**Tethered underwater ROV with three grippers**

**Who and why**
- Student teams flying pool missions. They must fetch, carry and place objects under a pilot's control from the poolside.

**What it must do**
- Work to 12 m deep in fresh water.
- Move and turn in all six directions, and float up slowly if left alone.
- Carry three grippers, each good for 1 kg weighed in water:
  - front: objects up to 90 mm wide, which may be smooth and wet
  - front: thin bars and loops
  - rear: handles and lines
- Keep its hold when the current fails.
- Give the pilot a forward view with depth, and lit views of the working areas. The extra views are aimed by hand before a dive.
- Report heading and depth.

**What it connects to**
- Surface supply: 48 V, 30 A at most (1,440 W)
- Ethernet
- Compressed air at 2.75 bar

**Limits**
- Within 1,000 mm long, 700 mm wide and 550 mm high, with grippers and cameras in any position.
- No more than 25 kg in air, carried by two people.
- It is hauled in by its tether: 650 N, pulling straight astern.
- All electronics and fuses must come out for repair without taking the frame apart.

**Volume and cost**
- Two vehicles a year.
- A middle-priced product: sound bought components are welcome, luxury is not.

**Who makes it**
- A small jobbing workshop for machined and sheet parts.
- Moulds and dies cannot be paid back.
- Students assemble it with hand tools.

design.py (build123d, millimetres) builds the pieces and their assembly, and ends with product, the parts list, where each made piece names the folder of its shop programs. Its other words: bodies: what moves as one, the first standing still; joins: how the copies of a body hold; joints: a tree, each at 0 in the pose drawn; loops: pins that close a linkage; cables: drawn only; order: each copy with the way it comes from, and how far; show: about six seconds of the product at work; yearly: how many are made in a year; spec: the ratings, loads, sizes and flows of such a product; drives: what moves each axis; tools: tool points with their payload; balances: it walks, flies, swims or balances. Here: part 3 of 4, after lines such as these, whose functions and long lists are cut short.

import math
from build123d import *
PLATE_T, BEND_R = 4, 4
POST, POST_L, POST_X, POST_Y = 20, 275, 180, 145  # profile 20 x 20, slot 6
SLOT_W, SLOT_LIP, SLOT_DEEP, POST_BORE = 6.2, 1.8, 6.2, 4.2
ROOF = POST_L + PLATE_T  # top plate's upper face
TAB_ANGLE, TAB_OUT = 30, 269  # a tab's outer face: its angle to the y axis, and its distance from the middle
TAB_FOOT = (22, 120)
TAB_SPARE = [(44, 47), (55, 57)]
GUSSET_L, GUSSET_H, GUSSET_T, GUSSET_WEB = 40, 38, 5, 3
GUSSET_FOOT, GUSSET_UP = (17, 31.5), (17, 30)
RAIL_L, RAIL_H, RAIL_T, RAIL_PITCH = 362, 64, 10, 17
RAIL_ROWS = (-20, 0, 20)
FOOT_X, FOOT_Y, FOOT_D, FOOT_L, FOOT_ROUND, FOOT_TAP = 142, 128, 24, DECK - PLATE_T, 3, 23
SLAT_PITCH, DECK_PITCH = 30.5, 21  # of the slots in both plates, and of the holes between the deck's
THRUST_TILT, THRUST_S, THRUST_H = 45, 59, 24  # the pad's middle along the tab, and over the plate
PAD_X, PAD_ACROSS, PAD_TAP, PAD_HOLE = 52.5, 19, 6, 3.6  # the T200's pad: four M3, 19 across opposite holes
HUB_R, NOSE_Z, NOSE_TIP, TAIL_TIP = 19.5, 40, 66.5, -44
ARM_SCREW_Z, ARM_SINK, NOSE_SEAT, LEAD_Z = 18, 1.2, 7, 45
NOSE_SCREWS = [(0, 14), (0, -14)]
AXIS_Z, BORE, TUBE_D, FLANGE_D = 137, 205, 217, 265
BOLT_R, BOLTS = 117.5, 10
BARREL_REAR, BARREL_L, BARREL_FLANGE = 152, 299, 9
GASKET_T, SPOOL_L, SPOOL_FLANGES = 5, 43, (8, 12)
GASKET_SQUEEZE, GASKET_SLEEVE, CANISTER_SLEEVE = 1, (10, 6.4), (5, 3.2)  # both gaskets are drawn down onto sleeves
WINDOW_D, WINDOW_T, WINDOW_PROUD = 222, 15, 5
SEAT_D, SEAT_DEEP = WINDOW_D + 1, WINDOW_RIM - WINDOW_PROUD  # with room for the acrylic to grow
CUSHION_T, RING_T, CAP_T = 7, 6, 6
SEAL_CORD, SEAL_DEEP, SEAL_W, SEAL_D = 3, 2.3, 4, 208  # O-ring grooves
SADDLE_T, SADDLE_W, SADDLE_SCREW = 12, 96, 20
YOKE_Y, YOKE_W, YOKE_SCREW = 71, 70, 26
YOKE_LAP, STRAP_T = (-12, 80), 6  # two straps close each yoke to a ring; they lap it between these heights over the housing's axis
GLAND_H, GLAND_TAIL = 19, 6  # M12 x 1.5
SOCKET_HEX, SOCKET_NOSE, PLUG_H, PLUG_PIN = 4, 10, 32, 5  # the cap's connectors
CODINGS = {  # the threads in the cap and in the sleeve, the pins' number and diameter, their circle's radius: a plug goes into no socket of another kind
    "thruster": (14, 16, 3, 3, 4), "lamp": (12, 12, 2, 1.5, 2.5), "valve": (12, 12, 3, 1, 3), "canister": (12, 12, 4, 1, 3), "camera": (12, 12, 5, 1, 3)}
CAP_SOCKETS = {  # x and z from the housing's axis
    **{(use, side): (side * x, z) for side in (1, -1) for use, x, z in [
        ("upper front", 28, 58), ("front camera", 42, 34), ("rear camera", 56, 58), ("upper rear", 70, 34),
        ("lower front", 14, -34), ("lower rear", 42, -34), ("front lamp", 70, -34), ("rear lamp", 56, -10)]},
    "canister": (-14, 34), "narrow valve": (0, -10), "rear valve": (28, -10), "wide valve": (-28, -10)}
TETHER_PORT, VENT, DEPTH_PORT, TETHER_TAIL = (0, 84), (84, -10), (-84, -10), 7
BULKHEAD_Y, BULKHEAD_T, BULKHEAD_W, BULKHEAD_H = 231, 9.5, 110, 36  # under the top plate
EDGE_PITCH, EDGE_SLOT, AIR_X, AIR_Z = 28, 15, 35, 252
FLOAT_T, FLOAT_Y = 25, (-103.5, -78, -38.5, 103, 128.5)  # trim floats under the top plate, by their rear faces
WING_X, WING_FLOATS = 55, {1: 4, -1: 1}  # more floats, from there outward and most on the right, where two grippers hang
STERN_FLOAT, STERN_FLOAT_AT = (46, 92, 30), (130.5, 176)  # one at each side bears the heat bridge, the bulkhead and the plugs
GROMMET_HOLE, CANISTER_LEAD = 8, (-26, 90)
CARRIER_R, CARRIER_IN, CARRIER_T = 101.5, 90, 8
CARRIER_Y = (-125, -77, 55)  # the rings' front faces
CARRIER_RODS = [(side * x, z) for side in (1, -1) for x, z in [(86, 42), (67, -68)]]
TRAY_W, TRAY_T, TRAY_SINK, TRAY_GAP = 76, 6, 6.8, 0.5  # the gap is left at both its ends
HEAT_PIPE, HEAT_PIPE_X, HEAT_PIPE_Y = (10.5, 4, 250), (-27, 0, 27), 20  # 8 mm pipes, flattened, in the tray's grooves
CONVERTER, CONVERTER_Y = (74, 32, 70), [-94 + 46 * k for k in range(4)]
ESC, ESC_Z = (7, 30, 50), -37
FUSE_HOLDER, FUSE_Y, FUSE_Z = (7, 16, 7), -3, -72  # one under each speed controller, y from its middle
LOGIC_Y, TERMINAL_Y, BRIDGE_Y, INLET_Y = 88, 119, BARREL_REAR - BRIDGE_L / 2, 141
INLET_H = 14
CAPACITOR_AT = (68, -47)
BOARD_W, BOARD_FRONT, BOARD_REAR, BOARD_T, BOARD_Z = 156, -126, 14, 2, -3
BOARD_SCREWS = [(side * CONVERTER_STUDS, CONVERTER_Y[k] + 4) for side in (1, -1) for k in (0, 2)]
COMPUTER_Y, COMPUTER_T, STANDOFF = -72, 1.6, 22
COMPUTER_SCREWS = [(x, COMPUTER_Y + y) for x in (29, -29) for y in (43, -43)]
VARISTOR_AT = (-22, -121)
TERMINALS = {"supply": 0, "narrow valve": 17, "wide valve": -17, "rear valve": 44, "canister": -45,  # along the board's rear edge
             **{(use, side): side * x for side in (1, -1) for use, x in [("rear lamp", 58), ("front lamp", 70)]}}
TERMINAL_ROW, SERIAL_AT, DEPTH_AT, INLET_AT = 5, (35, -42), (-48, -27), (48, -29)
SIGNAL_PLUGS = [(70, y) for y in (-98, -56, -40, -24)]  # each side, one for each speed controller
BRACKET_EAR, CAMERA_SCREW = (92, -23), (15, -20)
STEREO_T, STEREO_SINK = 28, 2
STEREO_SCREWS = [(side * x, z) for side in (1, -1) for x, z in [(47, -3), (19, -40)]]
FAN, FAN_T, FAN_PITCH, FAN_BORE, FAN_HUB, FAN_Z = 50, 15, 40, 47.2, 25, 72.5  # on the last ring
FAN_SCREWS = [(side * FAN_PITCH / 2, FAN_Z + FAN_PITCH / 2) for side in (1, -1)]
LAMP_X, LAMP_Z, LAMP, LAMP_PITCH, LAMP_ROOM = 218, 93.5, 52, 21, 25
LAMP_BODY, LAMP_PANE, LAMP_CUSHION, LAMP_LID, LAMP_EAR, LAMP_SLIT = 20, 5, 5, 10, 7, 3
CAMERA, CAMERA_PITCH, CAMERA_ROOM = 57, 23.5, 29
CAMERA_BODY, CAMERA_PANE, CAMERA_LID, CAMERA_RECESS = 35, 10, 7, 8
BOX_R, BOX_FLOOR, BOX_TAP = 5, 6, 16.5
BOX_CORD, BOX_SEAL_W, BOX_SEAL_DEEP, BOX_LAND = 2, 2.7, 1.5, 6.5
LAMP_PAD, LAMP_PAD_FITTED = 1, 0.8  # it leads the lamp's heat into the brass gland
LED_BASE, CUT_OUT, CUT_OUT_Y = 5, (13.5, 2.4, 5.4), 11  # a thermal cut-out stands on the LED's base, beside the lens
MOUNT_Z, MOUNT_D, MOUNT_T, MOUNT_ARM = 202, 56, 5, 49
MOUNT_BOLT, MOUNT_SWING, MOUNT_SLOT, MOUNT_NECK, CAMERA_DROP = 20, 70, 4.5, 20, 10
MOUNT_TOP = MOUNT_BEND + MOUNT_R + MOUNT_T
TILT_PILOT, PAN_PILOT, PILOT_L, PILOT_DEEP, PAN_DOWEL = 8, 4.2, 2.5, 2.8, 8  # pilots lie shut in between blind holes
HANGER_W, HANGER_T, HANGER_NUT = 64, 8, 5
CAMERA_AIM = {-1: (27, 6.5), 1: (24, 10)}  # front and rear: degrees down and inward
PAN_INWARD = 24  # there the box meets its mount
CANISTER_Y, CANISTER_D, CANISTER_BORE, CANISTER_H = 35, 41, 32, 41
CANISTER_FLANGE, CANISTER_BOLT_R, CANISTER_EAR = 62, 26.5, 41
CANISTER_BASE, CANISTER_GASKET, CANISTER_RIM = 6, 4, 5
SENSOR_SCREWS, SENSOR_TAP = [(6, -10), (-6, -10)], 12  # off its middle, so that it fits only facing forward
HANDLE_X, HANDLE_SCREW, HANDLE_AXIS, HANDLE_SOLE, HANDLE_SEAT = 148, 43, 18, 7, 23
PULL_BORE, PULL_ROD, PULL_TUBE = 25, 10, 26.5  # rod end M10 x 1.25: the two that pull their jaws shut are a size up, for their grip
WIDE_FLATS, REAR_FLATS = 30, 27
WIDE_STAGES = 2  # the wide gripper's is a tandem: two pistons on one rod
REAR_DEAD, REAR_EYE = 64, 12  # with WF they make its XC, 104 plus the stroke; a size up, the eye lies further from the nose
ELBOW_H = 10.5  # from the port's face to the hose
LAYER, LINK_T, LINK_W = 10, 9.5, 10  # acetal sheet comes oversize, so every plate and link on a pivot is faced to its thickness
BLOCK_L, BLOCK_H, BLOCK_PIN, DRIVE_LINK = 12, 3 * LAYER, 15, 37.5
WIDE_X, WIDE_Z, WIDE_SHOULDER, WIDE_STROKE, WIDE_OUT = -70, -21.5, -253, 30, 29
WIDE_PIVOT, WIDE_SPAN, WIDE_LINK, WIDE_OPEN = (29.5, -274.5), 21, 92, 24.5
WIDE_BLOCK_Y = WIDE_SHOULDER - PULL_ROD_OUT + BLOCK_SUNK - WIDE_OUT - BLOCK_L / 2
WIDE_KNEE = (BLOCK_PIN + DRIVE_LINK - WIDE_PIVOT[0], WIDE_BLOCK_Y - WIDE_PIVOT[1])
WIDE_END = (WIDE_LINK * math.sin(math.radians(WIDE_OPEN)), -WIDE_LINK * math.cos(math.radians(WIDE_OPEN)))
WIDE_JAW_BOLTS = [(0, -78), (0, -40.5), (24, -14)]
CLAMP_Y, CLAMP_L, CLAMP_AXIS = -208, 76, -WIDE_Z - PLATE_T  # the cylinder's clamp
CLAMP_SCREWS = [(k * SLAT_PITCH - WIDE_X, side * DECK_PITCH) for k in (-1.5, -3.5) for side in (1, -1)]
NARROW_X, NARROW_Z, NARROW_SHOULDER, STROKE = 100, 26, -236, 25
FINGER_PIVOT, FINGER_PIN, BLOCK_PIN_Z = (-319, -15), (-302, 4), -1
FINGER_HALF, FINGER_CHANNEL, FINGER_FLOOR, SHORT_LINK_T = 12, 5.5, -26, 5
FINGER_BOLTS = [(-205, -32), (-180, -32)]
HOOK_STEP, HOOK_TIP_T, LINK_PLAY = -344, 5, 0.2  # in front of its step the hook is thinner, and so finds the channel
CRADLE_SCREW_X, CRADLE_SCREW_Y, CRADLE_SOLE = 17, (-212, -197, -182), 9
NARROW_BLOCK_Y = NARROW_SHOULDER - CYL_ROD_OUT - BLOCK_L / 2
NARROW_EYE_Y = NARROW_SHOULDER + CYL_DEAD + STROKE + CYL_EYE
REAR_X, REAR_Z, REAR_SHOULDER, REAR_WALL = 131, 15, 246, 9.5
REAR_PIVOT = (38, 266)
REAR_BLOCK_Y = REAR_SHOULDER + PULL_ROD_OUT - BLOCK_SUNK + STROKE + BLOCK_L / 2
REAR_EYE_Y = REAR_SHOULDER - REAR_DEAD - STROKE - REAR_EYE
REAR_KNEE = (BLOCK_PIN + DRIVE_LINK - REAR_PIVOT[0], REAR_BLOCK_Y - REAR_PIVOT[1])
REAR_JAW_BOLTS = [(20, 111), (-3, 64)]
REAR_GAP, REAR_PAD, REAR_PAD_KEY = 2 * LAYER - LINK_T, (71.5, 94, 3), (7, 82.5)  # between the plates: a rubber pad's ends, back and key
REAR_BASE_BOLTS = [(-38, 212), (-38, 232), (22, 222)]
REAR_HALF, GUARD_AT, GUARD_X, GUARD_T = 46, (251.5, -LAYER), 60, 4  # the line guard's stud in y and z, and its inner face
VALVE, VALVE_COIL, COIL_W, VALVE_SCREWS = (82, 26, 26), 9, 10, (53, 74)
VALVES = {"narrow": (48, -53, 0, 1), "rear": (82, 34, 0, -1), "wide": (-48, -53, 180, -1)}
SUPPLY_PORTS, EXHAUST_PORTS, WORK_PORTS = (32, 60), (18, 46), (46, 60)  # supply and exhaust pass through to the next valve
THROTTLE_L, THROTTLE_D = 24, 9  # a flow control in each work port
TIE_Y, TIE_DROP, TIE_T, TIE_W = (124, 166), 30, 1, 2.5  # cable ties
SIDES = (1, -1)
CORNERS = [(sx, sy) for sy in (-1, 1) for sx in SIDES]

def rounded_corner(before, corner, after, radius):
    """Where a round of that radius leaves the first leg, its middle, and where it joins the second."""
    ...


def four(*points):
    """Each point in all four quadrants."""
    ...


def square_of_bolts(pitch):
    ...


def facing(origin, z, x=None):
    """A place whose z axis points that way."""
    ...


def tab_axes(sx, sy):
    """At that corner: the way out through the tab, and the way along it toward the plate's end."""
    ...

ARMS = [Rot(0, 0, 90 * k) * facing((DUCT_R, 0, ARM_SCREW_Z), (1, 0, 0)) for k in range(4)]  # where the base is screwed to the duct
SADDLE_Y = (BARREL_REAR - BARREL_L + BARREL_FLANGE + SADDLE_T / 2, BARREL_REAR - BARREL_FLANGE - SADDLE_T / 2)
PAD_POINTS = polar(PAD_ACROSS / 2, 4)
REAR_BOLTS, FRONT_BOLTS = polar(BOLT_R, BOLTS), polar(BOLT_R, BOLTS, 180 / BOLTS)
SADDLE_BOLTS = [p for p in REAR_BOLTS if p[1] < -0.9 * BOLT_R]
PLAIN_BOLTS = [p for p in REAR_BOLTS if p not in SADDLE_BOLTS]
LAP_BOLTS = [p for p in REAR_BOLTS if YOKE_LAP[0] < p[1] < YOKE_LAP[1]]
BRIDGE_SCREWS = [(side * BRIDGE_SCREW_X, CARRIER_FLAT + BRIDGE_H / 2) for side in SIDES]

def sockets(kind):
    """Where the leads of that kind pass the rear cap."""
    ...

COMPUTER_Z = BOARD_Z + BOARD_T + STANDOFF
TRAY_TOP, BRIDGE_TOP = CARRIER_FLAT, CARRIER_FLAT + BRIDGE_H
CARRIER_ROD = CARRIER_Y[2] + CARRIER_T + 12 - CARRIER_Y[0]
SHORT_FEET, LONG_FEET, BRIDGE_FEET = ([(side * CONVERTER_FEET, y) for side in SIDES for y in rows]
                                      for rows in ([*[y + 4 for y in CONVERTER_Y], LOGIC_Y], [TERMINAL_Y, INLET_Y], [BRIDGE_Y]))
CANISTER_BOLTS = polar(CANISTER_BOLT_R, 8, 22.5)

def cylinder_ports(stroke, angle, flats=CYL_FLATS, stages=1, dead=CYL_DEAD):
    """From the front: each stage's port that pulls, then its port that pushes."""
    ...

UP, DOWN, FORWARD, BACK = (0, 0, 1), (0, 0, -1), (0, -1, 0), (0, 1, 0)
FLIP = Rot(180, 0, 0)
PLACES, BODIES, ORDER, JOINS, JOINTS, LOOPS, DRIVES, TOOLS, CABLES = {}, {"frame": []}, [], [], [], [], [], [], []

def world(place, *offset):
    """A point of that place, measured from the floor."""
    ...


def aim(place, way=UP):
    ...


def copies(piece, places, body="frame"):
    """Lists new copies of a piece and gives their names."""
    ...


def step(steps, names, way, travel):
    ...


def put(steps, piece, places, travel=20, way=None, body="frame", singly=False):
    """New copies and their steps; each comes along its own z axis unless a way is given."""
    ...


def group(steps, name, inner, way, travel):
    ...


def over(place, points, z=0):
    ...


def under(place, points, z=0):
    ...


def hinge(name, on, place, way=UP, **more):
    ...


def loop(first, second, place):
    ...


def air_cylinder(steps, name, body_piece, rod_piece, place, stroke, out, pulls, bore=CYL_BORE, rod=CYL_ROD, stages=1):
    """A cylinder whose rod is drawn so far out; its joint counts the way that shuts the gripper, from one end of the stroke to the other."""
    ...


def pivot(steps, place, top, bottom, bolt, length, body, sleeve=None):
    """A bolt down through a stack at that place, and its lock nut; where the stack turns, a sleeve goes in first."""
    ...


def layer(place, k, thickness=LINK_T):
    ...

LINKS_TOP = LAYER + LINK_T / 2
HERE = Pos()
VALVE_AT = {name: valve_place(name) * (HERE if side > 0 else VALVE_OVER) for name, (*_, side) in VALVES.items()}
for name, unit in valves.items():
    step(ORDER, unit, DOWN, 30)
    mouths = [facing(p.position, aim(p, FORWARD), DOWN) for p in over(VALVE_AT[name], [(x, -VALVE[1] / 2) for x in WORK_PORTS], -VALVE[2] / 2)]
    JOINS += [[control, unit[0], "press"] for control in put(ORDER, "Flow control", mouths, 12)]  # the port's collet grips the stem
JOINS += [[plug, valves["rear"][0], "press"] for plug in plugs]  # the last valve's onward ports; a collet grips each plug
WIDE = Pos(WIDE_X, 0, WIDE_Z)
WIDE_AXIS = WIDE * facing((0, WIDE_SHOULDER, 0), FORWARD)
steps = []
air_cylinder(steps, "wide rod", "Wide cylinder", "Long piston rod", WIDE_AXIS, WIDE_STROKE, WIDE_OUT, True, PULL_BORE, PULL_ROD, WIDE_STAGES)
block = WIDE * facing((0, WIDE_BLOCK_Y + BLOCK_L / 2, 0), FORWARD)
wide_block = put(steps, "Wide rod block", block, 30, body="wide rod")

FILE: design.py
for side, hand in zip(SIDES, ("right", "left")):
    half = WIDE * Rot(0, 90 - 90 * side, 0)  # the left side is the right side turned over
    upright = lambda x, y: WIDE * Pos(side * x, y)
    drive, inner, outer, jaw = (f"wide {hand} {part}" for part in ("drive link", "inner link", "outer link", "jaw"))
    u, y = WIDE_PIVOT
    knee, end = (u + WIDE_KNEE[0], y + WIDE_KNEE[1]), (u + WIDE_END[0], y + WIDE_END[1])
    put(steps, "Drive link", layer(half * Pos(BLOCK_PIN, WIDE_BLOCK_Y), 0), 20, (side, 0, 0), drive)
    pin = put(steps, "Spring pin", upright(BLOCK_PIN, WIDE_BLOCK_Y) * Pos(0, 0, -BLOCK_H / 2), 35, body="wide rod")
    JOINS.append([*pin, *wide_block, "press"])
    for k in SIDES:
        put(steps, "Inner link", layer(half * Pos(u, y), k * side), 30, (0, 0, k), inner)
        put(steps, "Outer link", layer(half * Pos(u + WIDE_SPAN, y), k * side), 30, (0, 0, k), outer)
    for at, body in [((u, y), inner), (knee, inner), ((u + WIDE_SPAN, y), outer)]:
        pivot(steps, upright(*at), LINKS_TOP, -LINKS_TOP, "Hex bolt M4x40", 40, body, "Link sleeve")
    stack = []
    for k in range(-2, 3):
        plate = put(stack, "Wide jaw filler" if k % 2 else "Wide jaw sole" if k * side == -2 else "Wide jaw plate", layer(half * Pos(*end), k, LAYER), body=jaw)
        if k % 2:
            put(stack, "Wide jaw pad", layer(half * Pos(*end), k, LAYER), body=jaw)
    put(stack, "Hex bolt M4x50", [upright(end[0] + x, end[1] + y_) * Pos(0, 0, 2.5 * LAYER) for x, y_ in WIDE_JAW_BOLTS], 53, body=jaw)
    group(steps, jaw, stack, FORWARD, 30)
    for x, body in [(0, jaw), (WIDE_SPAN, outer)]:
        pivot(steps, upright(end[0] + x, end[1]), 2.5 * LAYER, -2.5 * LAYER, "Hex bolt M4x60", 60, body, "Wide jaw sleeve")
    hinge(drive, "wide rod", upright(BLOCK_PIN, WIDE_BLOCK_Y))
    hinge(inner, "frame", upright(u, y))
    hinge(outer, "frame", upright(u + WIDE_SPAN, y))
    hinge(jaw, inner, upright(*end))
    loop(drive, inner, upright(*knee))
    loop(outer, jaw, upright(end[0] + WIDE_SPAN, end[1]))
TOOLS.append({"on": plate[0], "at": world(upright(end[0] - 10, end[1] - 45), 0, 0, -2 * LAYER), "payload_kg": 1})
put(ORDER, "Cylinder clamp", Pos(WIDE_X, CLAMP_Y, -PLATE_T) * FLIP, 30)
group(ORDER, "wide gripper", steps, DOWN, 70)
put(ORDER, "Cylinder clamp", Pos(WIDE_X, CLAMP_Y, WIDE_Z - CLAMP_AXIS), 30, DOWN)
put(ORDER, "Cap screw M4x40", under(Pos(WIDE_X, CLAMP_Y), CLAMP_SCREWS, WIDE_Z - CLAMP_AXIS), 45)
WIDE_PORTS = [WIDE_AXIS * port * Rot(0, 0, turn) for port, turn in zip(cylinder_ports(WIDE_STROKE, -90, WIDE_FLATS, WIDE_STAGES), (180, 90, 90, 0))]
for piece, place in zip(("Air elbow", "Air tee", "Air tee", "Air elbow"), WIDE_PORTS):
    put(ORDER, piece, place)

# ---- narrow gripper: a flat piece at x lies on side_view(x), its thickness toward +x
NARROW_AXIS = facing((NARROW_X, NARROW_SHOULDER, NARROW_Z), FORWARD)
side_view = lambda x: facing((NARROW_X + x, 0, 0), (1, 0, 0))
steps = []
put(steps, "Left fixed finger", side_view(-FINGER_HALF))
put(steps, "Hook finger", side_view(-LAYER / 2), body="narrow finger")
put(steps, "Right fixed finger", side_view(FINGER_HALF))
put(steps, "Finger mount", side_view(FINGER_HALF))
put(steps, "Finger mount", side_view(-FINGER_HALF - LAYER), way=(-1, 0, 0))
for at in FINGER_BOLTS:
    pivot(steps, side_view(0) * Pos(*at), FINGER_HALF + LAYER, -FINGER_HALF - LAYER, "Black screw M4x55", 55, "frame")
pivot(steps, side_view(0) * Pos(*FINGER_PIVOT), FINGER_HALF, -FINGER_HALF, "Black screw M4x35", 35, "frame", "Hook sleeve")
put(ORDER, "Cylinder cradle", Pos(NARROW_X, 0, 0))
group(ORDER, "narrow fingers", steps, DOWN, 120)
put(ORDER, "Black screw M4x20", [Pos(NARROW_X + side * CRADLE_SCREW_X, y, CRADLE_SOLE - 5) for side in SIDES for y in CRADLE_SCREW_Y], 30)
steps = []
air_cylinder(steps, "narrow rod", "Narrow cylinder", "Piston rod", NARROW_AXIS, STROKE, 0, False)
put(steps, "Air fitting", [NARROW_AXIS * port for port in cylinder_ports(STROKE, -90)])
block = facing((NARROW_X, NARROW_BLOCK_Y + BLOCK_L / 2, NARROW_Z), FORWARD)
put(steps, "Narrow rod block", block, 25, body="narrow rod")
put(steps, "Black nut M8", block * Pos(0, 0, BLOCK_L), body="narrow rod")
group(ORDER, "narrow cylinder", steps, UP, 60)
put(ORDER, "Button screw M8x50", Pos(NARROW_X, NARROW_EYE_Y, NARROW_Z + 8), 55)
put(ORDER, "Lock nut M8", Pos(NARROW_X, NARROW_EYE_Y, -PLATE_T) * FLIP)
rod_pin = (NARROW_BLOCK_Y, BLOCK_PIN_Z)
lean = math.degrees(math.atan2(FINGER_PIN[1] - rod_pin[1], FINGER_PIN[0] - rod_pin[0]))
cheek = LAYER / 2 + LINK_PLAY
for side in SIDES:
    put(ORDER, "Short link", side_view(side * (cheek + SHORT_LINK_T / 2) - SHORT_LINK_T / 2) * Pos(*rod_pin) * Rot(0, 0, lean), 15, (side, 0, 0), "narrow links")
for at in (rod_pin, FINGER_PIN):
    pivot(ORDER, side_view(0) * Pos(*at), cheek + SHORT_LINK_T, -cheek - SHORT_LINK_T, "Black screw M4x30", 30, "narrow links", "Short link sleeve")
hinge("narrow finger", "frame", side_view(0) * Pos(*FINGER_PIVOT))
hinge("narrow links", "narrow rod", side_view(0) * Pos(*rod_pin))
loop("narrow links", "narrow finger", side_view(0) * Pos(*FINGER_PIN))
TOOLS.append({"on": "Right fixed finger-1", "at": world(side_view(8), -373, -14, 0), "payload_kg": 1})

# ---- rear gripper: three plates on the right pass between two on the left
REAR = Pos(REAR_X, 0, REAR_Z)
REAR_AXIS = REAR * facing((0, REAR_SHOULDER, 0), BACK, (-1, 0, 0))
put(ORDER, "Rear gripper base", REAR, 50, BACK)
put(ORDER, "Flange bolt M4x25", over(Pos(REAR_X, 0, 0), REAR_BASE_BOLTS), 30)
put(ORDER, "Lock nut M4", under(Pos(REAR_X, 0, 0), REAR_BASE_BOLTS, -PLATE_T - 10))
steps = []
air_cylinder(steps, "rear rod", "Rear cylinder", "Rear piston rod", REAR_AXIS, STROKE, STROKE, True, PULL_BORE, PULL_ROD)

put(steps, "Air elbow", [REAR_AXIS * port * Rot(0, 0, turn) for port, turn in zip(cylinder_ports(STROKE, 0, REAR_FLATS, dead=REAR_DEAD), (180, 0))])
group(ORDER, "rear cylinder", steps, FORWARD, 80)
put(ORDER, "Nose nut", REAR_AXIS * Pos(0, 0, REAR_WALL), 70)
put(ORDER, "Eye spacer", Pos(REAR_X, REAR_EYE_Y, 0), 30, FORWARD)
put(ORDER, "Bright screw M8x40", Pos(REAR_X, REAR_EYE_Y, REAR_Z + 8), 45)
put(ORDER, "Lock nut M8", Pos(REAR_X, REAR_EYE_Y, -PLATE_T) * FLIP)
block = REAR * facing((0, REAR_BLOCK_Y - BLOCK_L / 2, 0), BACK)
put(ORDER, "Rear rod block", block, 30, body="rear rod")
put(ORDER, "Rod nut M10", block * Pos(0, 0, BLOCK_L), body="rear rod")
for side, hand, plates, links in [(1, "right", (-2, 0, 2), (-1, 1)), (-1, "left", (-1, 1), (0,))]:
    half = REAR * Rot(0, 90 - 90 * side, 0)
    upright = lambda x, y: REAR * Pos(side * x, y)
    drive, jaw = f"rear {hand} drive link", f"rear {hand} jaw"
    u, y = REAR_PIVOT
    knee = (u + REAR_KNEE[0], y + REAR_KNEE[1])
    top = plates[-1] * LAYER + LINK_T / 2
    *bolt, sleeve = ("Black button screw M4x60", 60, "Rear jaw sleeve") if side > 0 else ("Black button screw M4x40", 40, "Link sleeve")
    for k in links:
        put(ORDER, "Rear drive link", layer(half * Pos(BLOCK_PIN, REAR_BLOCK_Y), k), 20, (side, 0, 0), drive)
    grip = LINKS_TOP if side > 0 else BLOCK_H / 2
    pivot(ORDER, upright(BLOCK_PIN, REAR_BLOCK_Y), grip, -grip, "Hex bolt M4x40", 40, drive if side > 0 else "rear rod", "Link sleeve")
    stack, bolts = [], [(u + x, y + y_) for x, y_ in REAR_JAW_BOLTS]
    for k in plates:
        if stack:
            put(stack, "Rear jaw filler", layer(half * Pos(u, y), k - 1, REAR_GAP), body=jaw)
            put(stack, "Rear jaw pad", layer(half * Pos(u, y), k - 1, LAYER), body=jaw)
        plate = put(stack, "Rear jaw plate", layer(half * Pos(u, y), k), body=jaw)
    for at in bolts:
        pivot(stack, upright(*at), top, -top, *bolt, jaw)
    group(ORDER, jaw, stack, (side, 0, 0), 50)
    pivot(ORDER, upright(*knee), top, -top, *bolt, drive if side > 0 else jaw, sleeve)
    pivot(ORDER, upright(u, y), top, *((-top, *bolt, jaw, sleeve) if side > 0 else (-2.5 * LAYER, "Black screw M4x50", 50, jaw, "Rear base sleeve")))
    hinge(drive, "rear rod", upright(BLOCK_PIN, REAR_BLOCK_Y))
    hinge(jaw, "frame", upright(u, y))
    loop(drive, jaw, upright(*knee))
TOOLS.append({"on": plate[0], "at": world(upright(u, y + 85), 0, 0, -LAYER), "payload_kg": 1})
guard = REAR * facing((GUARD_X, *GUARD_AT), (1, 0, 0))
JOINS.append([*put(ORDER, "Insert M6", guard * Pos(0, 0, REAR_HALF - GUARD_X)), "Rear gripper base-1", "press"])  # its knurl is melted in
put(ORDER, "Guard stud", guard * Pos(0, 0, GUARD_T))
put(ORDER, "Thin nut M6", guard * Pos(0, 0, REAR_HALF - GUARD_X), 30)
put(ORDER, "Thin nut M6", guard * Pos(0, 0, -3.2))
put(ORDER, "Line guard", guard)

# ---- feet, posts, gussets and rails
feet = four((FOOT_X, FOOT_Y))
put(ORDER, "Foot", over(HERE, feet, -PLATE_T), way=DOWN)
put(ORDER, "Flange bolt M6x25", over(HERE, feet), 30)
POSTS = {(sx, sy): Pos(sx * POST_X, sy * POST_Y, 0) for sx, sy in CORNERS}
put(ORDER, "Post", [post * Rot(0, 0, 90 - 90 * sx) for (sx, _), post in POSTS.items()])
put(ORDER, "Button screw M5x16", under(HERE, four((POST_X, POST_Y)), -PLATE_T))
GUSSETS = {z: [post * facing((up * way * -POST / 2, way * POST / 2, z), (up * way, 0, 0), (0, way, 0)) for post in POSTS.values() for way in SIDES] for z, up in [(0, 1), (POST_L, -1)]}
nuts = [g * facing((-SLOT_LIP, y, POST / 2), (1, 0, 0)) for gussets in GUSSETS.values() for g in gussets for y in GUSSET_UP]
for (sx, sy), post in POSTS.items():
    nuts += [post * facing((0, sy * (POST / 2 - SLOT_LIP), LAMP_Z + side * LAMP_EAR), (0, sy, 0), UP) for side in SIDES]
    nuts += [post * facing((sx * (POST / 2 - SLOT_LIP), 0, MOUNT_Z + side * MOUNT_BOLT), (sx, 0, 0), UP) for side in SIDES]
for height in sorted({round(p.position.Z, 1) for p in nuts}):  # they are pushed down the slots, the lowest first
    put(ORDER, "Slot nut", [p for p in nuts if round(p.position.Z, 1) == height], POST_L - height + 5, UP)
for z, gussets in GUSSETS.items():
    put(ORDER, "Gusset", gussets, 45, UP)
    put(ORDER, "Flange bolt M4x10", [g * facing((GUSSET_T, y, POST / 2), (1, 0, 0)) for g in gussets for y in GUSSET_UP], 50)
gusset_feet = four(*[(POST_X, POST_Y + side * (POST / 2 + y)) for side in SIDES for y in GUSSET_FOOT])
put(ORDER, "Flange bolt M4x16", over(HERE, gusset_feet, GUSSET_T), 55)
put(ORDER, "Flange nut M4", under(HERE, gusset_feet, -PLATE_T), 10)
for side in SIDES:
    rail = facing((side * (POST_X - POST / 2), 0, AXIS_Z), (-side, 0, 0))
    screws = [(y * POST_Y, z) for y in SIDES for z in RAIL_ROWS]
    put(ORDER, "Side rail", rail)
    put(ORDER, "Cap screw M3x30", under(rail, screws, SLOT_DEEP - POST), 40)
    put(ORDER, "Lock nut M3", over(rail, screws, RAIL_T), 10)

# ---- the electronics, built on the rear cap
along = lambda y: facing((0, y, AXIS_Z), FORWARD)  # across the housing, z forward
inside = Pos(0, 0, AXIS_Z)
CAP = along(BARREL_REAR + CAP_T)
carrier = []
put(carrier, "Rear cap", CAP)
put(carrier, "Cap O-ring", CAP * Pos(0, 0, CAP_T - SEAL_DEEP / 2))
PORTS = {kind: under(CAP, sockets(kind)) for kind in CODINGS}
CODED = {kind: "30 A" if kind == "thruster" else f"{count} pins" for kind, (_, _, count, *_) in CODINGS.items()}
for kind, places in PORTS.items():
    put(carrier, f"Cap socket {CODED[kind]}", places)
put(carrier, "Tether connector", under(CAP, [TETHER_PORT]))
put(carrier, "Vent plug", under(CAP, [VENT]))
put(carrier, "Depth sensor", under(CAP, [DEPTH_PORT]))
steps = []
put(steps, "Tray", inside * Pos(0, 0, TRAY_TOP - TRAY_T))
pipes = put(steps, "Heat pipe", over(inside, [(x, HEAT_PIPE_Y) for x in HEAT_PIPE_X], TRAY_TOP - HEAT_PIPE[1]))
JOINS += [[name, "Tray-1", "glue"] for name in pipes]  # bedded in thermal epoxy
put(steps, "Heat bridge", inside * Pos(0, 0, TRAY_TOP))
converters = put(steps, "Power converter", [inside * Pos(0, y, TRAY_TOP) for y in CONVERTER_Y])
put(steps, "Logic converter", inside * Pos(0, LOGIC_Y, TRAY_TOP))
put(steps, "Countersunk screw M3x12", under(inside, SHORT_FEET + BRIDGE_FEET, TRAY_TOP - TRAY_T))
put(steps, "Terminal block", inside * Pos(0, TERMINAL_Y, BRIDGE_TOP))
put(steps, "Inlet module", inside * Pos(0, INLET_Y, BRIDGE_TOP))
put(steps, "Countersunk screw M3x30", under(inside, LONG_FEET, TRAY_TOP - TRAY_T), 35)
for side in SIDES:
    controllers = put(steps, "Speed controller", [inside * Pos(side * (CONVERTER[0] + ESC[0]) / 2, y, ESC_Z) for y in CONVERTER_Y], way=(side, 0, 0))
    fuses = put(steps, "Branch fuse", [inside * Pos(side * CONVERTER[0] / 2, y + FUSE_Y, FUSE_Z) * Rot(0, 0, 90 - 90 * side) for y in CONVERTER_Y], way=(side, 0, 0))
    JOINS += [[*pair, "glue"] for pair in zip(controllers + fuses, 2 * converters)]  # these and the hub stick on double-sided thermal tape
converter_top = TRAY_TOP + CONVERTER[2]
JOINS.append([*put(steps, "USB hub", inside * Pos(0, CONVERTER_Y[3], converter_top)), converters[3], "glue"])
put(steps, "Board spacer", over(inside, BOARD_SCREWS, converter_top))
board = []
put(board, "Control board", inside * Pos(0, 0, BOARD_Z))
put(board, "Varistor", over(inside, [VARISTOR_AT], BOARD_Z + BOARD_T))
JOINS.append(["Varistor-1", "Control board-1", "solder"])
put(board, "Standoff", over(inside, COMPUTER_SCREWS, BOARD_Z + BOARD_T))
put(board, "Cap screw M2.5x6", under(inside, COMPUTER_SCREWS, BOARD_Z))
group(steps, "control board", board, UP, 20)
put(steps, "Button screw M3x16", over(inside, BOARD_SCREWS, BOARD_Z + BOARD_T))
put(steps, "Computer", inside * Pos(0, COMPUTER_Y, COMPUTER_Z))
put(steps, "Cap screw M2.5x6", over(inside, COMPUTER_SCREWS, COMPUTER_Z + COMPUTER_T))
group(carrier, "tray", steps, FORWARD, 20)
put(carrier, "Sealing screw", under(CAP, BRIDGE_SCREWS))
steps = []
rings = [along(y + CARRIER_T) for y in CARRIER_Y]
put(steps, "Front carrier ring", rings[0])
put(steps, "Camera bracket", rings[0], way=BACK)
put(steps, "Button screw M4x12", under(rings[0], [(side * BRACKET_EAR[0], BRACKET_EAR[1]) for side in SIDES], -4))
stereo = rings[0] * Pos(0, 0, CARRIER_T)
step(steps, copies("Stereo camera", [stereo]) + copies("Camera glass", [stereo * Pos(0, 0, STEREO_T)])
     + copies("Case screw", over(stereo, STEREO_SCREWS, STEREO_T - STEREO_SINK)), FORWARD, 20)
put(steps, "Button screw M4x12", under(rings[0], [(side * CAMERA_SCREW[0], CAMERA_SCREW[1]) for side in SIDES], 2))
put(steps, "Carrier rod", over(rings[0], CARRIER_RODS, CARRIER_T), way=BACK)
capacitors = put(steps, "Bulk capacitor", under(rings[0], [(side * CAPACITOR_AT[0], CAPACITOR_AT[1]) for side in SIDES]))
JOINS += [[name, "Front carrier ring-1", "glue"] for name in capacitors]
for k, spacer in enumerate(("Short spacer", "Long spacer")):
    put(steps, spacer, under(rings[k], CARRIER_RODS), CARRIER_ROD)
    put(steps, "Carrier ring", rings[k + 1], CARRIER_ROD, BACK)
fan = under(rings[2], [(0, FAN_Z)])
step(steps, copies("Fan frame", fan) + copies("Fan rotor", fan), BACK, 20)
put(steps, "Black screw M4x30", under(rings[2], FAN_SCREWS, -FAN_T), 35)
put(steps, "Lock nut M4", over(rings[2], FAN_SCREWS, CARRIER_T), 10)
put(steps, "Carrier post", under(rings[2], CARRIER_RODS))
group(carrier, "cage", steps, FORWARD, 320)
put(carrier, "Sealing screw", under(CAP, CARRIER_RODS))

# ---- the pressure housing
BARREL = along(BARREL_REAR)
SPOOL = BARREL * Pos(0, 0, BARREL_L + GASKET_T)
WINDOW = SPOOL * Pos(0, 0, SPOOL_L) * Rot(0, 0, 180 / BOLTS)
steps = []
barrel = put(steps, "Barrel", BARREL)
saddles = put(steps, "Housing saddle", [along(y + SADDLE_T / 2) for y in SADDLE_Y], 40, DOWN)
for holder, points, z in [(barrel[0], PLAIN_BOLTS, BARREL_FLANGE), (saddles[1], SADDLE_BOLTS, BARREL_FLANGE + SADDLE_T)]:
    JOINS += [[name, holder, "press"] for name in put(steps, "Captive nut M6", over(BARREL, points, z), 40, singly=True)]  # each is drawn home with a bolt
put(steps, "Flange gasket", BARREL * Pos(0, 0, BARREL_L - GASKET_SQUEEZE / 2))
put(steps, "Gasket sleeve", over(BARREL, REAR_BOLTS, BARREL_L))
put(steps, "Spool", SPOOL)
for (x, z), name in zip(REAR_BOLTS, copies("Flange nut M6", over(SPOOL, REAR_BOLTS, SPOOL_FLANGES[0]))):
    step(steps, [name], (round(x / BOLT_R, 4), 0, round(z / BOLT_R, 4)), 30)  # in from the side, between the flanges
put(steps, "Flange bolt M6x35", under(BARREL, PLAIN_BOLTS, BARREL_L - BARREL_FLANGE), 40, singly=True)
put(steps, "Flange bolt M6x45", under(BARREL, SADDLE_BOLTS, BARREL_L - BARREL_FLANGE - SADDLE_T), 50)
put(steps, "Window O-ring", WINDOW * Pos(0, 0, -SEAT_DEEP - SEAL_DEEP / 2))
put(steps, "Window", WINDOW * Pos(0, 0, -SEAT_DEEP))
put(steps, "Window surround", WINDOW)
put(steps, "Window cushion", WINDOW * Pos(0, 0, WINDOW_PROUD))
put(steps, "Clamp ring", WINDOW * Pos(0, 0, WINDOW_PROUD + CUSHION_T))
put(steps, "Flange bolt M6x35", over(WINDOW, REAR_BOLTS, WINDOW_PROUD + CUSHION_T + RING_T), 40)
group(steps, "electronics", carrier, BACK, 320)
put(steps, "Flange bolt M6x25", under(CAP, PLAIN_BOLTS), 30)
put(steps, "Flange bolt M6x35", under(CAP, SADDLE_BOLTS), 40)
for yoke in [along(side * YOKE_Y + SADDLE_T / 2) for side in SIDES]:
    put(steps, "Housing yoke", yoke, 130, UP)
    for side in SIDES:  # the left strap is the right one turned over
        put(steps, "Yoke strap", yoke * Pos(0, 0, SADDLE_T - STRAP_T * (side > 0)) * Rot(0, 90 - 90 * side, 0), 120, (side, 0, 0))
    put(steps, "Flange bolt M6x25", over(yoke, LAP_BOLTS, SADDLE_T), 28, singly=True)
    put(steps, "Flange nut M6", under(yoke, LAP_BOLTS), 15, singly=True)
group(ORDER, "housing", steps, UP, 290)
put(ORDER, "Flange bolt M4x16", under(HERE, [(side * SADDLE_SCREW, y) for side in SIDES for y in SADDLE_Y], -PLATE_T))

# ---- lamps
LAMPS = {(sx, sy): facing((sx * LAMP_X, sy * (POST_Y + POST / 2 - LAMP_BODY - LAMP_PANE - LAMP_CUSHION), LAMP_Z), (0, sy, 0), (sx, 0, 0)) for sx, sy in CORNERS}
ON_LED = Pos(0, CUT_OUT_Y, BOX_FLOOR + LAMP_PAD_FITTED + LED_BASE)
for k, lamp in enumerate(LAMPS.values()):
    steps, lid = [], LAMP_BODY + LAMP_PANE + LAMP_CUSHION
    put(steps, "Lamp body", lamp)
    put(steps, "Cable gland", lamp * FLIP)
    put(steps, "Lamp pad", lamp * Pos(0, 0, BOX_FLOOR))
    led = put(steps, "Lamp module", lamp * Pos(0, 0, BOX_FLOOR + LAMP_PAD_FITTED))
    JOINS.append([*put(steps, "Lamp cut-out", lamp * ON_LED), *led, "glue"])  # bedded in thermal epoxy
    for piece, z in [("Lamp O-ring", LAMP_BODY - BOX_SEAL_DEEP / 2), ("Lamp window", LAMP_BODY), ("Lamp cushion", LAMP_BODY + LAMP_PANE), ("Lamp lid", lid)]:
        put(steps, piece, lamp * Pos(0, 0, z))
    put(steps, "Flange bolt M4x35", over(lamp, square_of_bolts(LAMP_PITCH), lid + LAMP_LID), 40)
    group(ORDER, f"lamp {k + 1}", steps, aim(lamp), 70)
    for piece, z in [("Washer M4", 0), ("Flange bolt M4x16", 0.8)]:
        put(ORDER, piece, over(lamp, [(POST_X - LAMP_X, side * LAMP_EAR) for side in SIDES], lid + LAMP_LID + z))

# ---- cameras on their tilt mounts
CAMERAS = {}
for (sx, sy), post in POSTS.items():
    down, inward = CAMERA_AIM[sy]
    corner = f"{'front' if sy < 0 else 'rear'} {'right' if sx > 0 else 'left'}"
    tilt, pan = f"{corner} camera tilt", f"{corner} camera pan"
    seat = post * Pos(sx * POST / 2, 0, MOUNT_Z)
    tilted = seat * Rot(-sy * down, 0, 0)
    panned = tilted * Pos(sx * MOUNT_ARM, 0, 0) * Rot(0, 0, sx * sy * inward)
    box = panned * facing((0, sy * HANGER_T / 2, -CAMERA_DROP), (0, sy, 0), (-sy, 0, 0))
    CAMERAS[sx, sy] = pan, box
    put(ORDER, "Tilt pilot", seat * facing((0, 0, 0), (sx, 0, 0)))
    mount = put(ORDER, "Tilt mount", tilted * Rot(0, 0, 90 - 90 * sx), way=(sx, 0, 0), body=tilt)
    tilt_bolts = put(ORDER, "Flange bolt M4x10", [seat * facing((sx * MOUNT_T, 0, side * MOUNT_BOLT), (sx, 0, 0)) for side in SIDES], 12)
    steps = []
    put(steps, "Camera body", box, body=pan)
    put(steps, "Cable gland", box * Pos(0, 0, CAMERA_RECESS) * FLIP, body=pan)
    for piece, z in [("Camera module", CAMERA_RECESS + BOX_FLOOR), ("Camera O-ring", CAMERA_BODY - BOX_SEAL_DEEP / 2), ("Camera window", CAMERA_BODY), ("Camera lid", CAMERA_BODY + CAMERA_PANE)]:
        put(steps, piece, box * Pos(0, 0, z), 30, body=pan)
    put(steps, "Camera hanger", box * Pos(0, 0, -HANGER_T), way=aim(box, DOWN), body=pan)
    bolts = over(box, square_of_bolts(CAMERA_PITCH), CAMERA_BODY + CAMERA_PANE + CAMERA_LID)
    put(steps, "Flange bolt M4x60", bolts[:3], 65, body=pan)
    put(steps, "Flange bolt M4x30", bolts[3:], 35, body=pan)
    pan_bolts = [(side * MOUNT_BOLT, 0) for side in SIDES]
    put(steps, "Pan nut", under(panned, pan_bolts, MOUNT_TOP - MOUNT_T - HANGER_NUT), 12, aim(box, DOWN), pan)
    put(steps, "Dowel pin", panned * Pos(0, 0, MOUNT_TOP - MOUNT_T + PILOT_L - PAN_DOWEL), 12, body=pan)
    ORDER += [{"group": f"{corner} camera", "steps": steps}, {"put": [f"@{corner} camera"], "path": [aim(tilted, (0, 0, -PILOT_L - 0.5)), aim(tilted, (70 * sx, 0, 0))]}]
    pan_bolts = put(ORDER, "Flange bolt M4x16", over(panned, pan_bolts, MOUNT_TOP), body=pan)
    hinge(tilt, "frame", seat, (-sy, 0, 0), range=[-MOUNT_SWING - down, MOUNT_SWING - down], holds_by=[tilt_bolts[0], *mount])
    hinge(pan, tilt, panned, (0, 0, -sx * sy), range=[inward - PAN_INWARD, MOUNT_SWING + inward], holds_by=[pan_bolts[0], *mount])

# ---- the top plate with its fittings
TOP = Pos(0, 0, ROOF)
CANISTER = TOP * Pos(0, CANISTER_Y, 0)
COUPLINGS = [facing((x, BULKHEAD_Y + BULKHEAD_T / 2, AIR_Z), BACK, (-1, 0, 0)) for x in (-AIR_X, AIR_X)]  # supply and exhaust
steps = []
put(steps, "Top plate", Pos(0, 0, POST_L))
put(steps, "Tether bulkhead", facing((0, BULKHEAD_Y + BULKHEAD_T / 2, POST_L), FORWARD), way=DOWN)
put(steps, "Flange bolt M4x16", over(TOP, [(k * EDGE_PITCH, BULKHEAD_Y) for k in (-1, 0, 1)]))
EYE = facing((0, BULKHEAD_Y + BULKHEAD_T / 2, AIR_Z), BACK)
put(steps, "Eye bolt", EYE, 30)
put(steps, "Lock nut M8", EYE * Pos(0, 0, -BULKHEAD_T) * FLIP)
put(steps, "Air coupling", COUPLINGS, 30)
put(steps, "Grommet", over(HERE, [CANISTER_LEAD], POST_L), 10)
cup = CANISTER_BASE + CANISTER_GASKET
put(steps, "Canister base", CANISTER)
put(steps, "Canister gasket", CANISTER * Pos(0, 0, CANISTER_BASE - GASKET_SQUEEZE / 2))
put(steps, "Canister sleeve", over(CANISTER, CANISTER_BOLTS, CANISTER_BASE))
put(steps, "Attitude sensor", CANISTER * Pos(0, 0, CANISTER_BASE))
put(steps, "Sealing screw", under(CANISTER, SENSOR_SCREWS))
for piece, z in [("Canister cup", cup), ("Cable gland", cup + CANISTER_H)]:
    put(steps, piece, CANISTER * Pos(0, 0, z), 45)
put(steps, "Flange bolt M3x16", over(CANISTER, CANISTER_BOLTS, cup + CANISTER_RIM))
ears = [(side * CANISTER_EAR, 0) for side in SIDES]
put(steps, "Flange bolt M4x16", over(CANISTER, ears, CANISTER_BASE))
put(steps, "Flange nut M4", under(CANISTER, ears, -PLATE_T), 10)
for side, hand in zip(SIDES, ("right handle", "left handle")):
    handle = TOP * Pos(side * HANDLE_X, 0, 0) * Rot(0, 0, 90 + 90 * side)
    screws = [(0, y * HANDLE_SCREW) for y in SIDES]
    base = put(steps, "Handle base", handle)
    grip = put(steps, "Handle loop", handle * Pos(0, 0, HANDLE_AXIS), 30, body=hand)
    put(steps, "Handle cover", handle, 35)
    put(steps, "Black screw M5x35", over(handle, screws, HANDLE_SEAT), 50)
    put(steps, "Lock nut M5", under(handle, screws, -PLATE_T), 10)
    hinge(hand, "frame", handle * Pos(0, 0, HANDLE_AXIS), FORWARD, range=[0, 180], holds_by="hand")  # let go, it falls onto its base
floats = put(steps, "Trim float", [along(y) for y in FLOAT_Y], way=DOWN)
floats += put(steps, "Stern float", under(HERE, [(side * STERN_FLOAT_AT[0], STERN_FLOAT_AT[1]) for side in SIDES], POST_L))
JOINS += [[name, "Top plate-1", "glue"] for name in floats]  # polyurethane sealant
for side, count in WING_FLOATS.items():  # glued face to face behind the third trim float
    wings = put(steps, "Wing float", [along(FLOAT_Y[2] + FLOAT_T * (k + (side > 0))) * Rot(0, 90 - 90 * side, 0) for k in range(count)], way=DOWN, singly=True)
    JOINS += [[*pair, "glue"] for pair in zip(wings, [floats[2], *wings])]
group(ORDER, "top plate", steps, UP, 70)
put(ORDER, "Flange bolt M4x16", over(TOP, gusset_feet + four((YOKE_SCREW, YOKE_Y))))
for gusset in GUSSETS[POST_L]:  # the nuts come in under the plate, then from the gusset's open side
    seats = [gusset * facing((x, GUSSET_T, POST / 2), (0, 1, 0)) for x in GUSSET_FOOT]
    ORDER.append({"put": copies("Flange nut M4", seats), "path": [[0, 0, -9], aim(gusset, (0, 0, POST)), [0, math.copysign(160, gusset.position.Y), 0]]})

# ---- thrusters: the lower four mirror the upper four, and neighbours turn opposite ways
THRUSTERS, AHEAD, tab_ties = {}, {}, []
for up, level, height in [(1, "upper", ROOF + THRUST_H), (-1, "lower", -PLATE_T - THRUST_H)]:
    for sx, sy in CORNERS:
        out, along_tab = tab_axes(sx, sy)
        nose = -along_tab * math.cos(math.radians(THRUST_TILT)) + Vector(0, 0, up * math.sin(math.radians(THRUST_TILT)))
        place = facing(out * (TAB_OUT + PAD_X) + along_tab * THRUST_S + Vector(0, 0, height), nose, out)
        corner = f"{level} {'front' if sy < 0 else 'rear'} {'right' if sx > 0 else 'left'}"
        name = f"{corner} propeller"
        THRUSTERS[up, sx, sy], hand = place, up * sx * sy
        AHEAD[name] = hand * sy  # the way it turns to drive forward: the rear ones pull toward their noses, the front ones push
        hole = out * TAB_OUT + along_tab * TAB_SPARE[0][0] + Vector(0, 0, height + up * (TAB_SPARE[0][1] - THRUST_H))
        tab_ties.append(facing(hole - out * PLATE_T - along_tab * TIE_T / 2, out.cross(along_tab), -along_tab))
        stator, rotor = copies("Thruster stator", [place]), copies("Thruster rotor", [place], name)
        unit = stator + rotor + copies("Right propeller" if hand > 0 else "Left propeller", [place], name)
        for piece, places in [("Thruster duct", [place]), ("Thruster base", [place]), ("Thruster nose cone", [place]),
                              ("Thruster bearing", [place * Pos(0, 0, 4), place * Pos(0, 0, 32) * FLIP])]:
            unit += copies(piece, places)
        steps = []
        step(steps, unit, UP, 10)
        put(steps, "Thruster screw", [place * arm * Pos(0, 0, -ARM_SINK) for arm in ARMS], 12)
        put(steps, "Nose screw", over(place, NOSE_SCREWS, NOSE_Z + NOSE_SEAT), 30)
        for piece, way in [("Nose guard", UP), ("Tail guard", DOWN)]:
            JOINS.append([*put(steps, piece, place, 30, aim(place, way)), unit[3], "glue"])  # to the duct, with polyurethane sealant
        group(ORDER, f"{corner} thruster", steps, aim(place, (1, 0, 0)), 30)
        put(ORDER, "Button screw M3x8", [place * facing((-PAD_X - PLATE_T, y, z), (-1, 0, 0)) for y, z in PAD_POINTS], 12)
        hinge(name, "frame", place)  # the thruster's own shaft and sleeve bearings
        DRIVES.append({"joint": name, "by": stator + rotor, "rated": 0.34, "peak": 0.5, "speed": 18000})

# ---- the leads are plugged in and tied down
for kind, places in PORTS.items():
    put(ORDER, f"Cable plug {CODED[kind]}", places, 15)
deck_ties = [facing((x + TIE_T / 2, y, 0), BACK, (1, 0, 0)) for x in (SLAT_PITCH / 2, -1.5 * SLAT_PITCH) for y in TIE_Y]
for name in copies("Deck tie", deck_ties) + copies("Tab tie", tab_ties):
    ORDER.append({"put": [name], "in_place": "tied"})


# ================================================================ cables and hoses
# 48 V, 30 A at most: surface supply, 30 A fuse and stop switch > 20 m of 2 x 4 mm2 > tether connector > inlet module > terminal block with six fuses >
#   four power converters (15 A, 1.5 mm2), the logic converter (3 A) and the pair of bulk capacitors (10 A). The inlet module charges them with 2 A in 0.25 s,
#   and reports the current, the voltage and the heat bridge's temperature. The computer throttles all thrusters together from 28 A, or from 65 deg C.
#   At 28 A the tether leaves 43 V, 1200 W: 60 W for lamps, valves and logic, and 11 A for each of eight thrusters; up to five get their full 17 A.
# 12 V motor rails, 4 x 40 A: each power converter > two 25 A fuses > a speed controller each (30 A, 2 x 2.5 mm2) > 3 x 2.5 mm2 > 30 A socket and plug > one thruster (sensorless).
#   A thruster takes 17 A, and 25 A at its peak torque, below full speed. Each controller is set to 25 A in the phases and 20 A from the rail, so two stay within their converter.
#   The converters pass braking current back into the capacitors. The thrusters are armed in water only, which wets their bearings.
# 12 V logic rail, 4 A: logic converter > fan (0.1 A), and control board > a 1 A fuse for each lead > three valves (one of two coils at a time, 0.25 A)
#   and four lamps (0.5 A each); a 0.1 A fuse > a 5 V regulator of its own > attitude sensor. The board's controller has a store behind a diode, which lasts while a fuse clears a shorted lead.
#   In each lamp a cut-out lies in series with the LED. Water keeps it under 50 deg C; in air it opens at 60, well before the ABS softens.
# 5 V, 5 A, of which 3.9 are taken: logic converter > computer (2 A) > stereo camera (1 A); and by a lead of its own > USB hub > four cameras (0.2 A each).
#   The hub takes only data from the computer, which also has the tether's Ethernet pairs.
# Signals: computer > control board (serial) > eight speed controllers (pulses); depth sensor and inlet module > control board (I2C, all inside the housing).
#   The attitude sensor's wet lead joins that bus through a buffer, which cuts it off when a line sticks or its 5 V fail.
# Air, 2.75 bar: surface regulator and dump valve > left coupling > wide, narrow and rear valve in a row > a flow control and a hose to each end of each cylinder.
#   Two tees feed both stages of the wide gripper's tandem.
#   The flow controls meter the air out, and set the rods to 60 mm/s. The exhaust goes to the surface through the right coupling, so depth takes nothing off the pressure.
# Stop: the switch cuts the 48 V and lets the dump valve fall. Without current each valve springs to its closed centre, so the jaws stay where they are;
#   its overrides free them by hand. On loss of the link the control board drops the coils and sets the thrusters to neutral.
# Heat, at 28 A: 90 W of converters and speed controllers > tray and three heat pipes > heat bridge > rear cap > water, about 0.45 K/W in all: 60 deg C in water of 20.
#   The fan carries the 20 W of computer and camera to the cap and the barrel.
# Tether: its grip is shackled to the eye bolt, with a slack bight from there to the connector and the couplings.
# Service: shut the rear jaws by air (their valve keeps them shut), dump the air, pull the plugs and both hoses, and take the bulkhead off by its three bolts.
#   The rear cap's ten bolts come out from behind, and their nuts stay in place. Then the cap draws all the electronics, with every fuse, straight out.
PLUG_Y, RISER_Y, CEILING, BELOW = BARREL_REAR + CAP_T + PLUG_H, 208, POST_L - 5, -PLATE_T - 8


def cable(d, *points, finish="black rubber", moving=None):
    """A run through those corners, each bent to a little over three diameters; its first two points may lie on a moving body."""
    at, through = [Vector(p) for p in points], []
    mark = lambda k, p, way: through.append([moving if moving and k < 2 else "frame", world(Pos(p)), [round(v, 3) for v in way.normalized()]])
    mark(0, at[0], at[1] - at[0])
    for k in range(1, len(at) - 1):
        start, _, end = rounded_corner(at[k - 1], at[k], at[k + 1], 3.2 * d)
        mark(k, start, at[k] - at[k - 1])
        mark(k, end, at[k + 1] - at[k])
    mark(2, at[-1], at[-1] - at[-2])
    CABLES.append({"d": d, "finish": finish, "through": through})


def within(*points):
    """Points from the housing's axis."""
    return [(x, y, AXIS_Z + z) for x, y, z in points]


def to_plug(use, bend=RISER_Y):
    """From the bend behind the cap to that plug."""
    x, z = CAP_SOCKETS[use]
    return within((x, bend, z), (x, PLUG_Y, z))


def from_cap(at):
    """A lead's first stretch inside the cap."""
    return within((at[0], BARREL_REAR, at[1]), (at[0], BARREL_REAR - 14, at[1]))

def to_board(use):
    cable(3, *from_cap(CAP_SOCKETS[use]), *within((TERMINALS[use], 80, 8), (TERMINALS[use], TERMINAL_ROW, 6)))


def spot(place, *offset):
    return (place * Pos(*offset)).position


for (up, sx, sy), place in THRUSTERS.items():
    use = (f"{'upper' if up > 0 else 'lower'} {'front' if sy < 0 else 'rear'}", sx)
    k = (up < 0) * 2 + (sy > 0)
    out, along_tab = tab_axes(sx, sy)
    x, z = CAP_SOCKETS[use]
    run = CEILING if up > 0 else BELOW
    drop = out * (TAB_OUT + 2) + along_tab * (TAB_FOOT[0] - 5)
    points = [spot(place, -HUB_R + 9, 0, LEAD_Z), spot(place, -PAD_X + 2, 0, LEAD_Z), drop + Vector(0, 0, place.position.Z + up * 5), drop + Vector(0, 0, run - up * (6 if up > 0 else 2))]
    if up > 0:
        lane = x + sx * 32
        points += [(sx * 199, sy * 132, run), (sx * 194, sy * 84, run), (lane, sy * 84, run), (lane, RISER_Y, run)]
    else:
        lane = sx * (30 + 8 * sy)
        inward = [(sx * 160, sy * 86), (sx * 125, sy * 99), (lane, sy * 99)] if max(sx, sy) > 0 else [(-145, -86), (-145, 91), (lane, 91)]  # one goes round the wide cylinder
        points += [(*at, run) for at in [(sx * 199, sy * 132), (sx * 194, sy * 86), *inward, (lane, RISER_Y)]]
    cable(5.5, *points, *to_plug(use))
    side_lane = -19 - 8 * k
    cable(6, *from_cap((x, z)), *within((sx * 60, 86, side_lane), (sx * 64, CONVERTER_Y[k], side_lane), (sx * (CONVERTER[0] / 2 + ESC[0]), CONVERTER_Y[k], side_lane)))
    esc = sx * (CONVERTER[0] + ESC[0]) / 2
    wall, foot, y = sx * CONVERTER[0] / 2, ESC_Z - ESC[2] / 2, CONVERTER_Y[k] + FUSE_Y
    for colour, *ends in [("red", (wall, y - 12, FUSE_Z), (esc, y - FUSE_HOLDER[1] / 2, FUSE_Z)), ("red", (esc, y + 5, FUSE_Z + FUSE_HOLDER[2] / 2), (esc, y + 5, foot)),
                          ("black", (esc + sx * 2, y + 11, foot), (wall, y + 11, FUSE_Z))]:
        cable(2.8, *within(*ends), finish=f"{colour} rubber")
    (x, y), edge = SIGNAL_PLUGS[k], sx * (BOARD_W / 2 + 7)
    cable(1.5, *within((esc + sx * ESC[0] / 2, CONVERTER_Y[k] - 8, -13), (edge, y, -13), (edge, y, 12), (sx * x, y, 12), (sx * x, y, 3)), finish="white rubber")
for (sx, sy), (body, box) in CAMERAS.items():
    use = (f"{'front' if sy < 0 else 'rear'} camera", sx)
    lane, socket = CAP_SOCKETS[use][0] + sx * 32, sx * (14 + 7 * sy)
    slack = [(sx * x, sy * y, CEILING) for x, y in [(185, 72), (166, 15), (125, 15), (120, 72)]]  # for tilt and pan
    cable(4, spot(box, 0, 0, CAMERA_RECESS + BOX_FLOOR), spot(box, 0, 0, -32), (sx * 215, sy * 66, 225), *slack, (lane, sy * 72, CEILING), (lane, RISER_Y, CEILING), *to_plug(use), moving=body)
    cable(3, *from_cap(CAP_SOCKETS[use]), *within((socket, 80, converter_top + 7), (socket, CONVERTER_Y[3] + 13, converter_top + 7)))
for (sx, sy), lamp in LAMPS.items():
    use = (f"{'front' if sy < 0 else 'rear'} lamp", sx)
    lane, run = sx * (147 + 4 * sy), LAMP_Z + 14 + 3 * sy
    cable(4, spot(lamp, 0, 0, BOX_FLOOR + LAMP_PAD_FITTED), (sx * LAMP_X, sy * 88, LAMP_Z), (lane, sy * 88, LAMP_Z), (lane, 135, run), (lane, RISER_Y, run), *to_plug(use))
    for z, pad in [(1.5, (8.5, -0.5)), (4, (10.5, -3))]:
        cable(0.8, spot(lamp * ON_LED, CUT_OUT[0] / 2, 0, z), spot(lamp * ON_LED, *pad, 0), finish="red rubber")
    to_board(use)
for (name, (x, y, *_)), lane in zip(VALVES.items(), (19, 29, -29)):
    use, run = f"{name} valve", -PLATE_T - VALVE[2] / 2 - 1
    cable(4, (x, y, run), (lane, y, run), (lane, TIE_Y[1] + 8, run), (CAP_SOCKETS[use][0], RISER_Y, run), *to_plug(use))
    to_board(use)
gland_top = ROOF + CANISTER_BASE + CANISTER_GASKET + CANISTER_H + GLAND_H
x, y = CANISTER_LEAD
cable(4, (0, CANISTER_Y, gland_top - GLAND_H - BOX_FLOOR), (0, CANISTER_Y, gland_top + 13), (-11, 58, gland_top + 13), (x, y, ROOF + 22), (x, y, CEILING - 10),
      (x, y + 24, CEILING - 10), (x, y + 46, CEILING), (x, RISER_Y, CEILING), *to_plug("canister"))
to_board("canister")
cable(2, *from_cap(DEPTH_PORT), *within((-84, 100, 5), (-63, 75, 5), (-63, 20, 16), (*DEPTH_AT, 16), (*DEPTH_AT, 3)), finish="white rubber")
cable(2, *within((28, INLET_Y, BRIDGE_TOP + INLET_H), (28, INLET_Y, -20), (36, 110, 2), (36, 40, 6), (36, 20, 16), (*INLET_AT, 16), (*INLET_AT, 3)), finish="white rubber")
for x, colour in [(2.2, "red"), (-2.2, "black")]:
    cable(3.8, *within((x, BARREL_REAR, TETHER_PORT[1] - 2), (x, BARREL_REAR - 14, TETHER_PORT[1] - 2), (3.2 * x, INLET_Y, BRIDGE_TOP + INLET_H)), finish=f"{colour} rubber")
    cable(3.8, *within((3.2 * x, INLET_Y - 9, BRIDGE_TOP + 7), (3.2 * x, TERMINAL_Y + 9, BRIDGE_TOP + 7)), finish=f"{colour} rubber")
computer_back, socket_z = COMPUTER_Y + 50, COMPUTER_Z + 9
cable(3, *within((0, BARREL_REAR, TETHER_PORT[1] + 3), (0, 115, TETHER_PORT[1] + 3), (-16.5, 100, socket_z), (-16.5, computer_back, socket_z)), finish="blue rubber")
cable(3, *within((24, CONVERTER_Y[3], converter_top + 12), (24, CONVERTER_Y[3], socket_z), (16.5, computer_back, socket_z)))
cable(3, *within((55, -144, -3), (70, -144, -3), (60, -144, 45), (60, 10, 45), (0, 10, socket_z), (0, computer_back, socket_z)))
cable(2, *within((*SERIAL_AT, COMPUTER_Z), (*SERIAL_AT, BOARD_Z + BOARD_T + 4)), finish="white rubber")
for k, y in enumerate(CONVERTER_Y):
    side, high = SIDES[k % 2], BRIDGE_TOP + 8 - 4.5 * (k // 2)
    lane = side * (55 - 4.5 * (k // 2))
    cable(3.5, *within((side * 30, TERMINAL_Y + 4, high), (lane, TERMINAL_Y + 4, high), (lane, LOGIC_Y, BRIDGE_TOP), (lane, y + 13, BRIDGE_TOP), (side * CONVERTER[0] / 2, y + 13, FUSE_Z)), finish="red rubber")
for side in SIDES:
    x, z = side * (CAPACITOR_AT[0] - 8), CAPACITOR_AT[1] - 7
    cable(3, *within((x, CARRIER_Y[1], z), (x, LOGIC_Y, z), (x, TERMINAL_Y - 5, BRIDGE_TOP + 16), (side * 30, TERMINAL_Y - 5, BRIDGE_TOP + 16)), finish="red rubber")
cable(3, *within((18, TERMINAL_Y - 9, BRIDGE_TOP + 14), (18, LOGIC_Y + 8, TRAY_TOP + 22)), finish="red rubber")
cable(3, *within((0, LOGIC_Y, TRAY_TOP + 22), (0, LOGIC_Y, 8), (0, TERMINAL_ROW, 8)), finish="red rubber")
cable(3, *within((-26, LOGIC_Y, TRAY_TOP + 22), (-34, LOGIC_Y, COMPUTER_Z + 3), (-34, computer_back, COMPUTER_Z + 1)), finish="red rubber")
cable(3, *within((-28, LOGIC_Y - 13, TRAY_TOP + 22), (-28, LOGIC_Y - 13, 16), (-28, CONVERTER_Y[3], 16), (-28, CONVERTER_Y[3], converter_top + 12)), finish="red rubber")
for x, colour in [(6, "red"), (8, "black")]:
    cable(1.5, *within((x, LOGIC_Y - 5, TRAY_TOP + 22), (x, LOGIC_Y - 5, 20), (x - 2, CARRIER_Y[2] + CARRIER_T + 6, FAN_Z - FAN / 2)), finish=f"{colour} rubber")


def port(valve, x, side=1, reach=26, mouth=0):
    """A point straight out of a valve's port, and the port."""
    return [spot(VALVE_AT[valve], x, side * (VALVE[1] / 2 + mouth + out), -VALVE[2] / 2) for out in (reach, -6)]


def work(valve, k):
    return port(valve, WORK_PORTS[k], -1, 16, THROTTLE_L)


elbow_z, hose_z = WIDE_Z - WIDE_FLATS / 2 - ELBOW_H, -26
for coupling, ports, reach in zip(COUPLINGS, (SUPPLY_PORTS, EXHAUST_PORTS), (34, 22)):
    x = coupling.position.X
    cable(6, spot(coupling, 0, -2, -BULKHEAD_T - 7), (x, 216, hose_z), (x, 110, hose_z), *port("wide", ports[1], reach=reach + 30))
    start, end = (port(name, ports[0], reach=reach) for name in ("wide", "narrow"))
    cable(6, *start[::-1], *[(side * 40, start[0].Y, hose_z) for side in (-1, 1)], *end)  # it dips under the coils' leads
    cable(6, *port("narrow", ports[1], reach=15)[::-1], *port("rear", ports[0], reach=15))
front_pull, front_push, rear_pull, rear_push = (place.position.Y for place in WIDE_PORTS)
for k, y in enumerate((rear_pull, front_push)):  # each work port feeds a tee, which passes the air on to the other stage
    x = work("wide", k)[0].X
    cable(4, (WIDE_X - 4, y, elbow_z), (x - 2, y, elbow_z), (x, -128, elbow_z), *work("wide", k))
cable(4, (WIDE_X + 4, rear_pull, elbow_z), (-45, rear_pull, elbow_z), (-45, -192, elbow_z - 13), (WIDE_X, -215, elbow_z), (WIDE_X, front_pull + 4, elbow_z))
cable(4, (WIDE_X + 4, front_push, elbow_z), (-36, front_push, elbow_z), (-36, -140, elbow_z), (WIDE_X, -108, elbow_z), (WIDE_X, rear_push - 4, elbow_z))
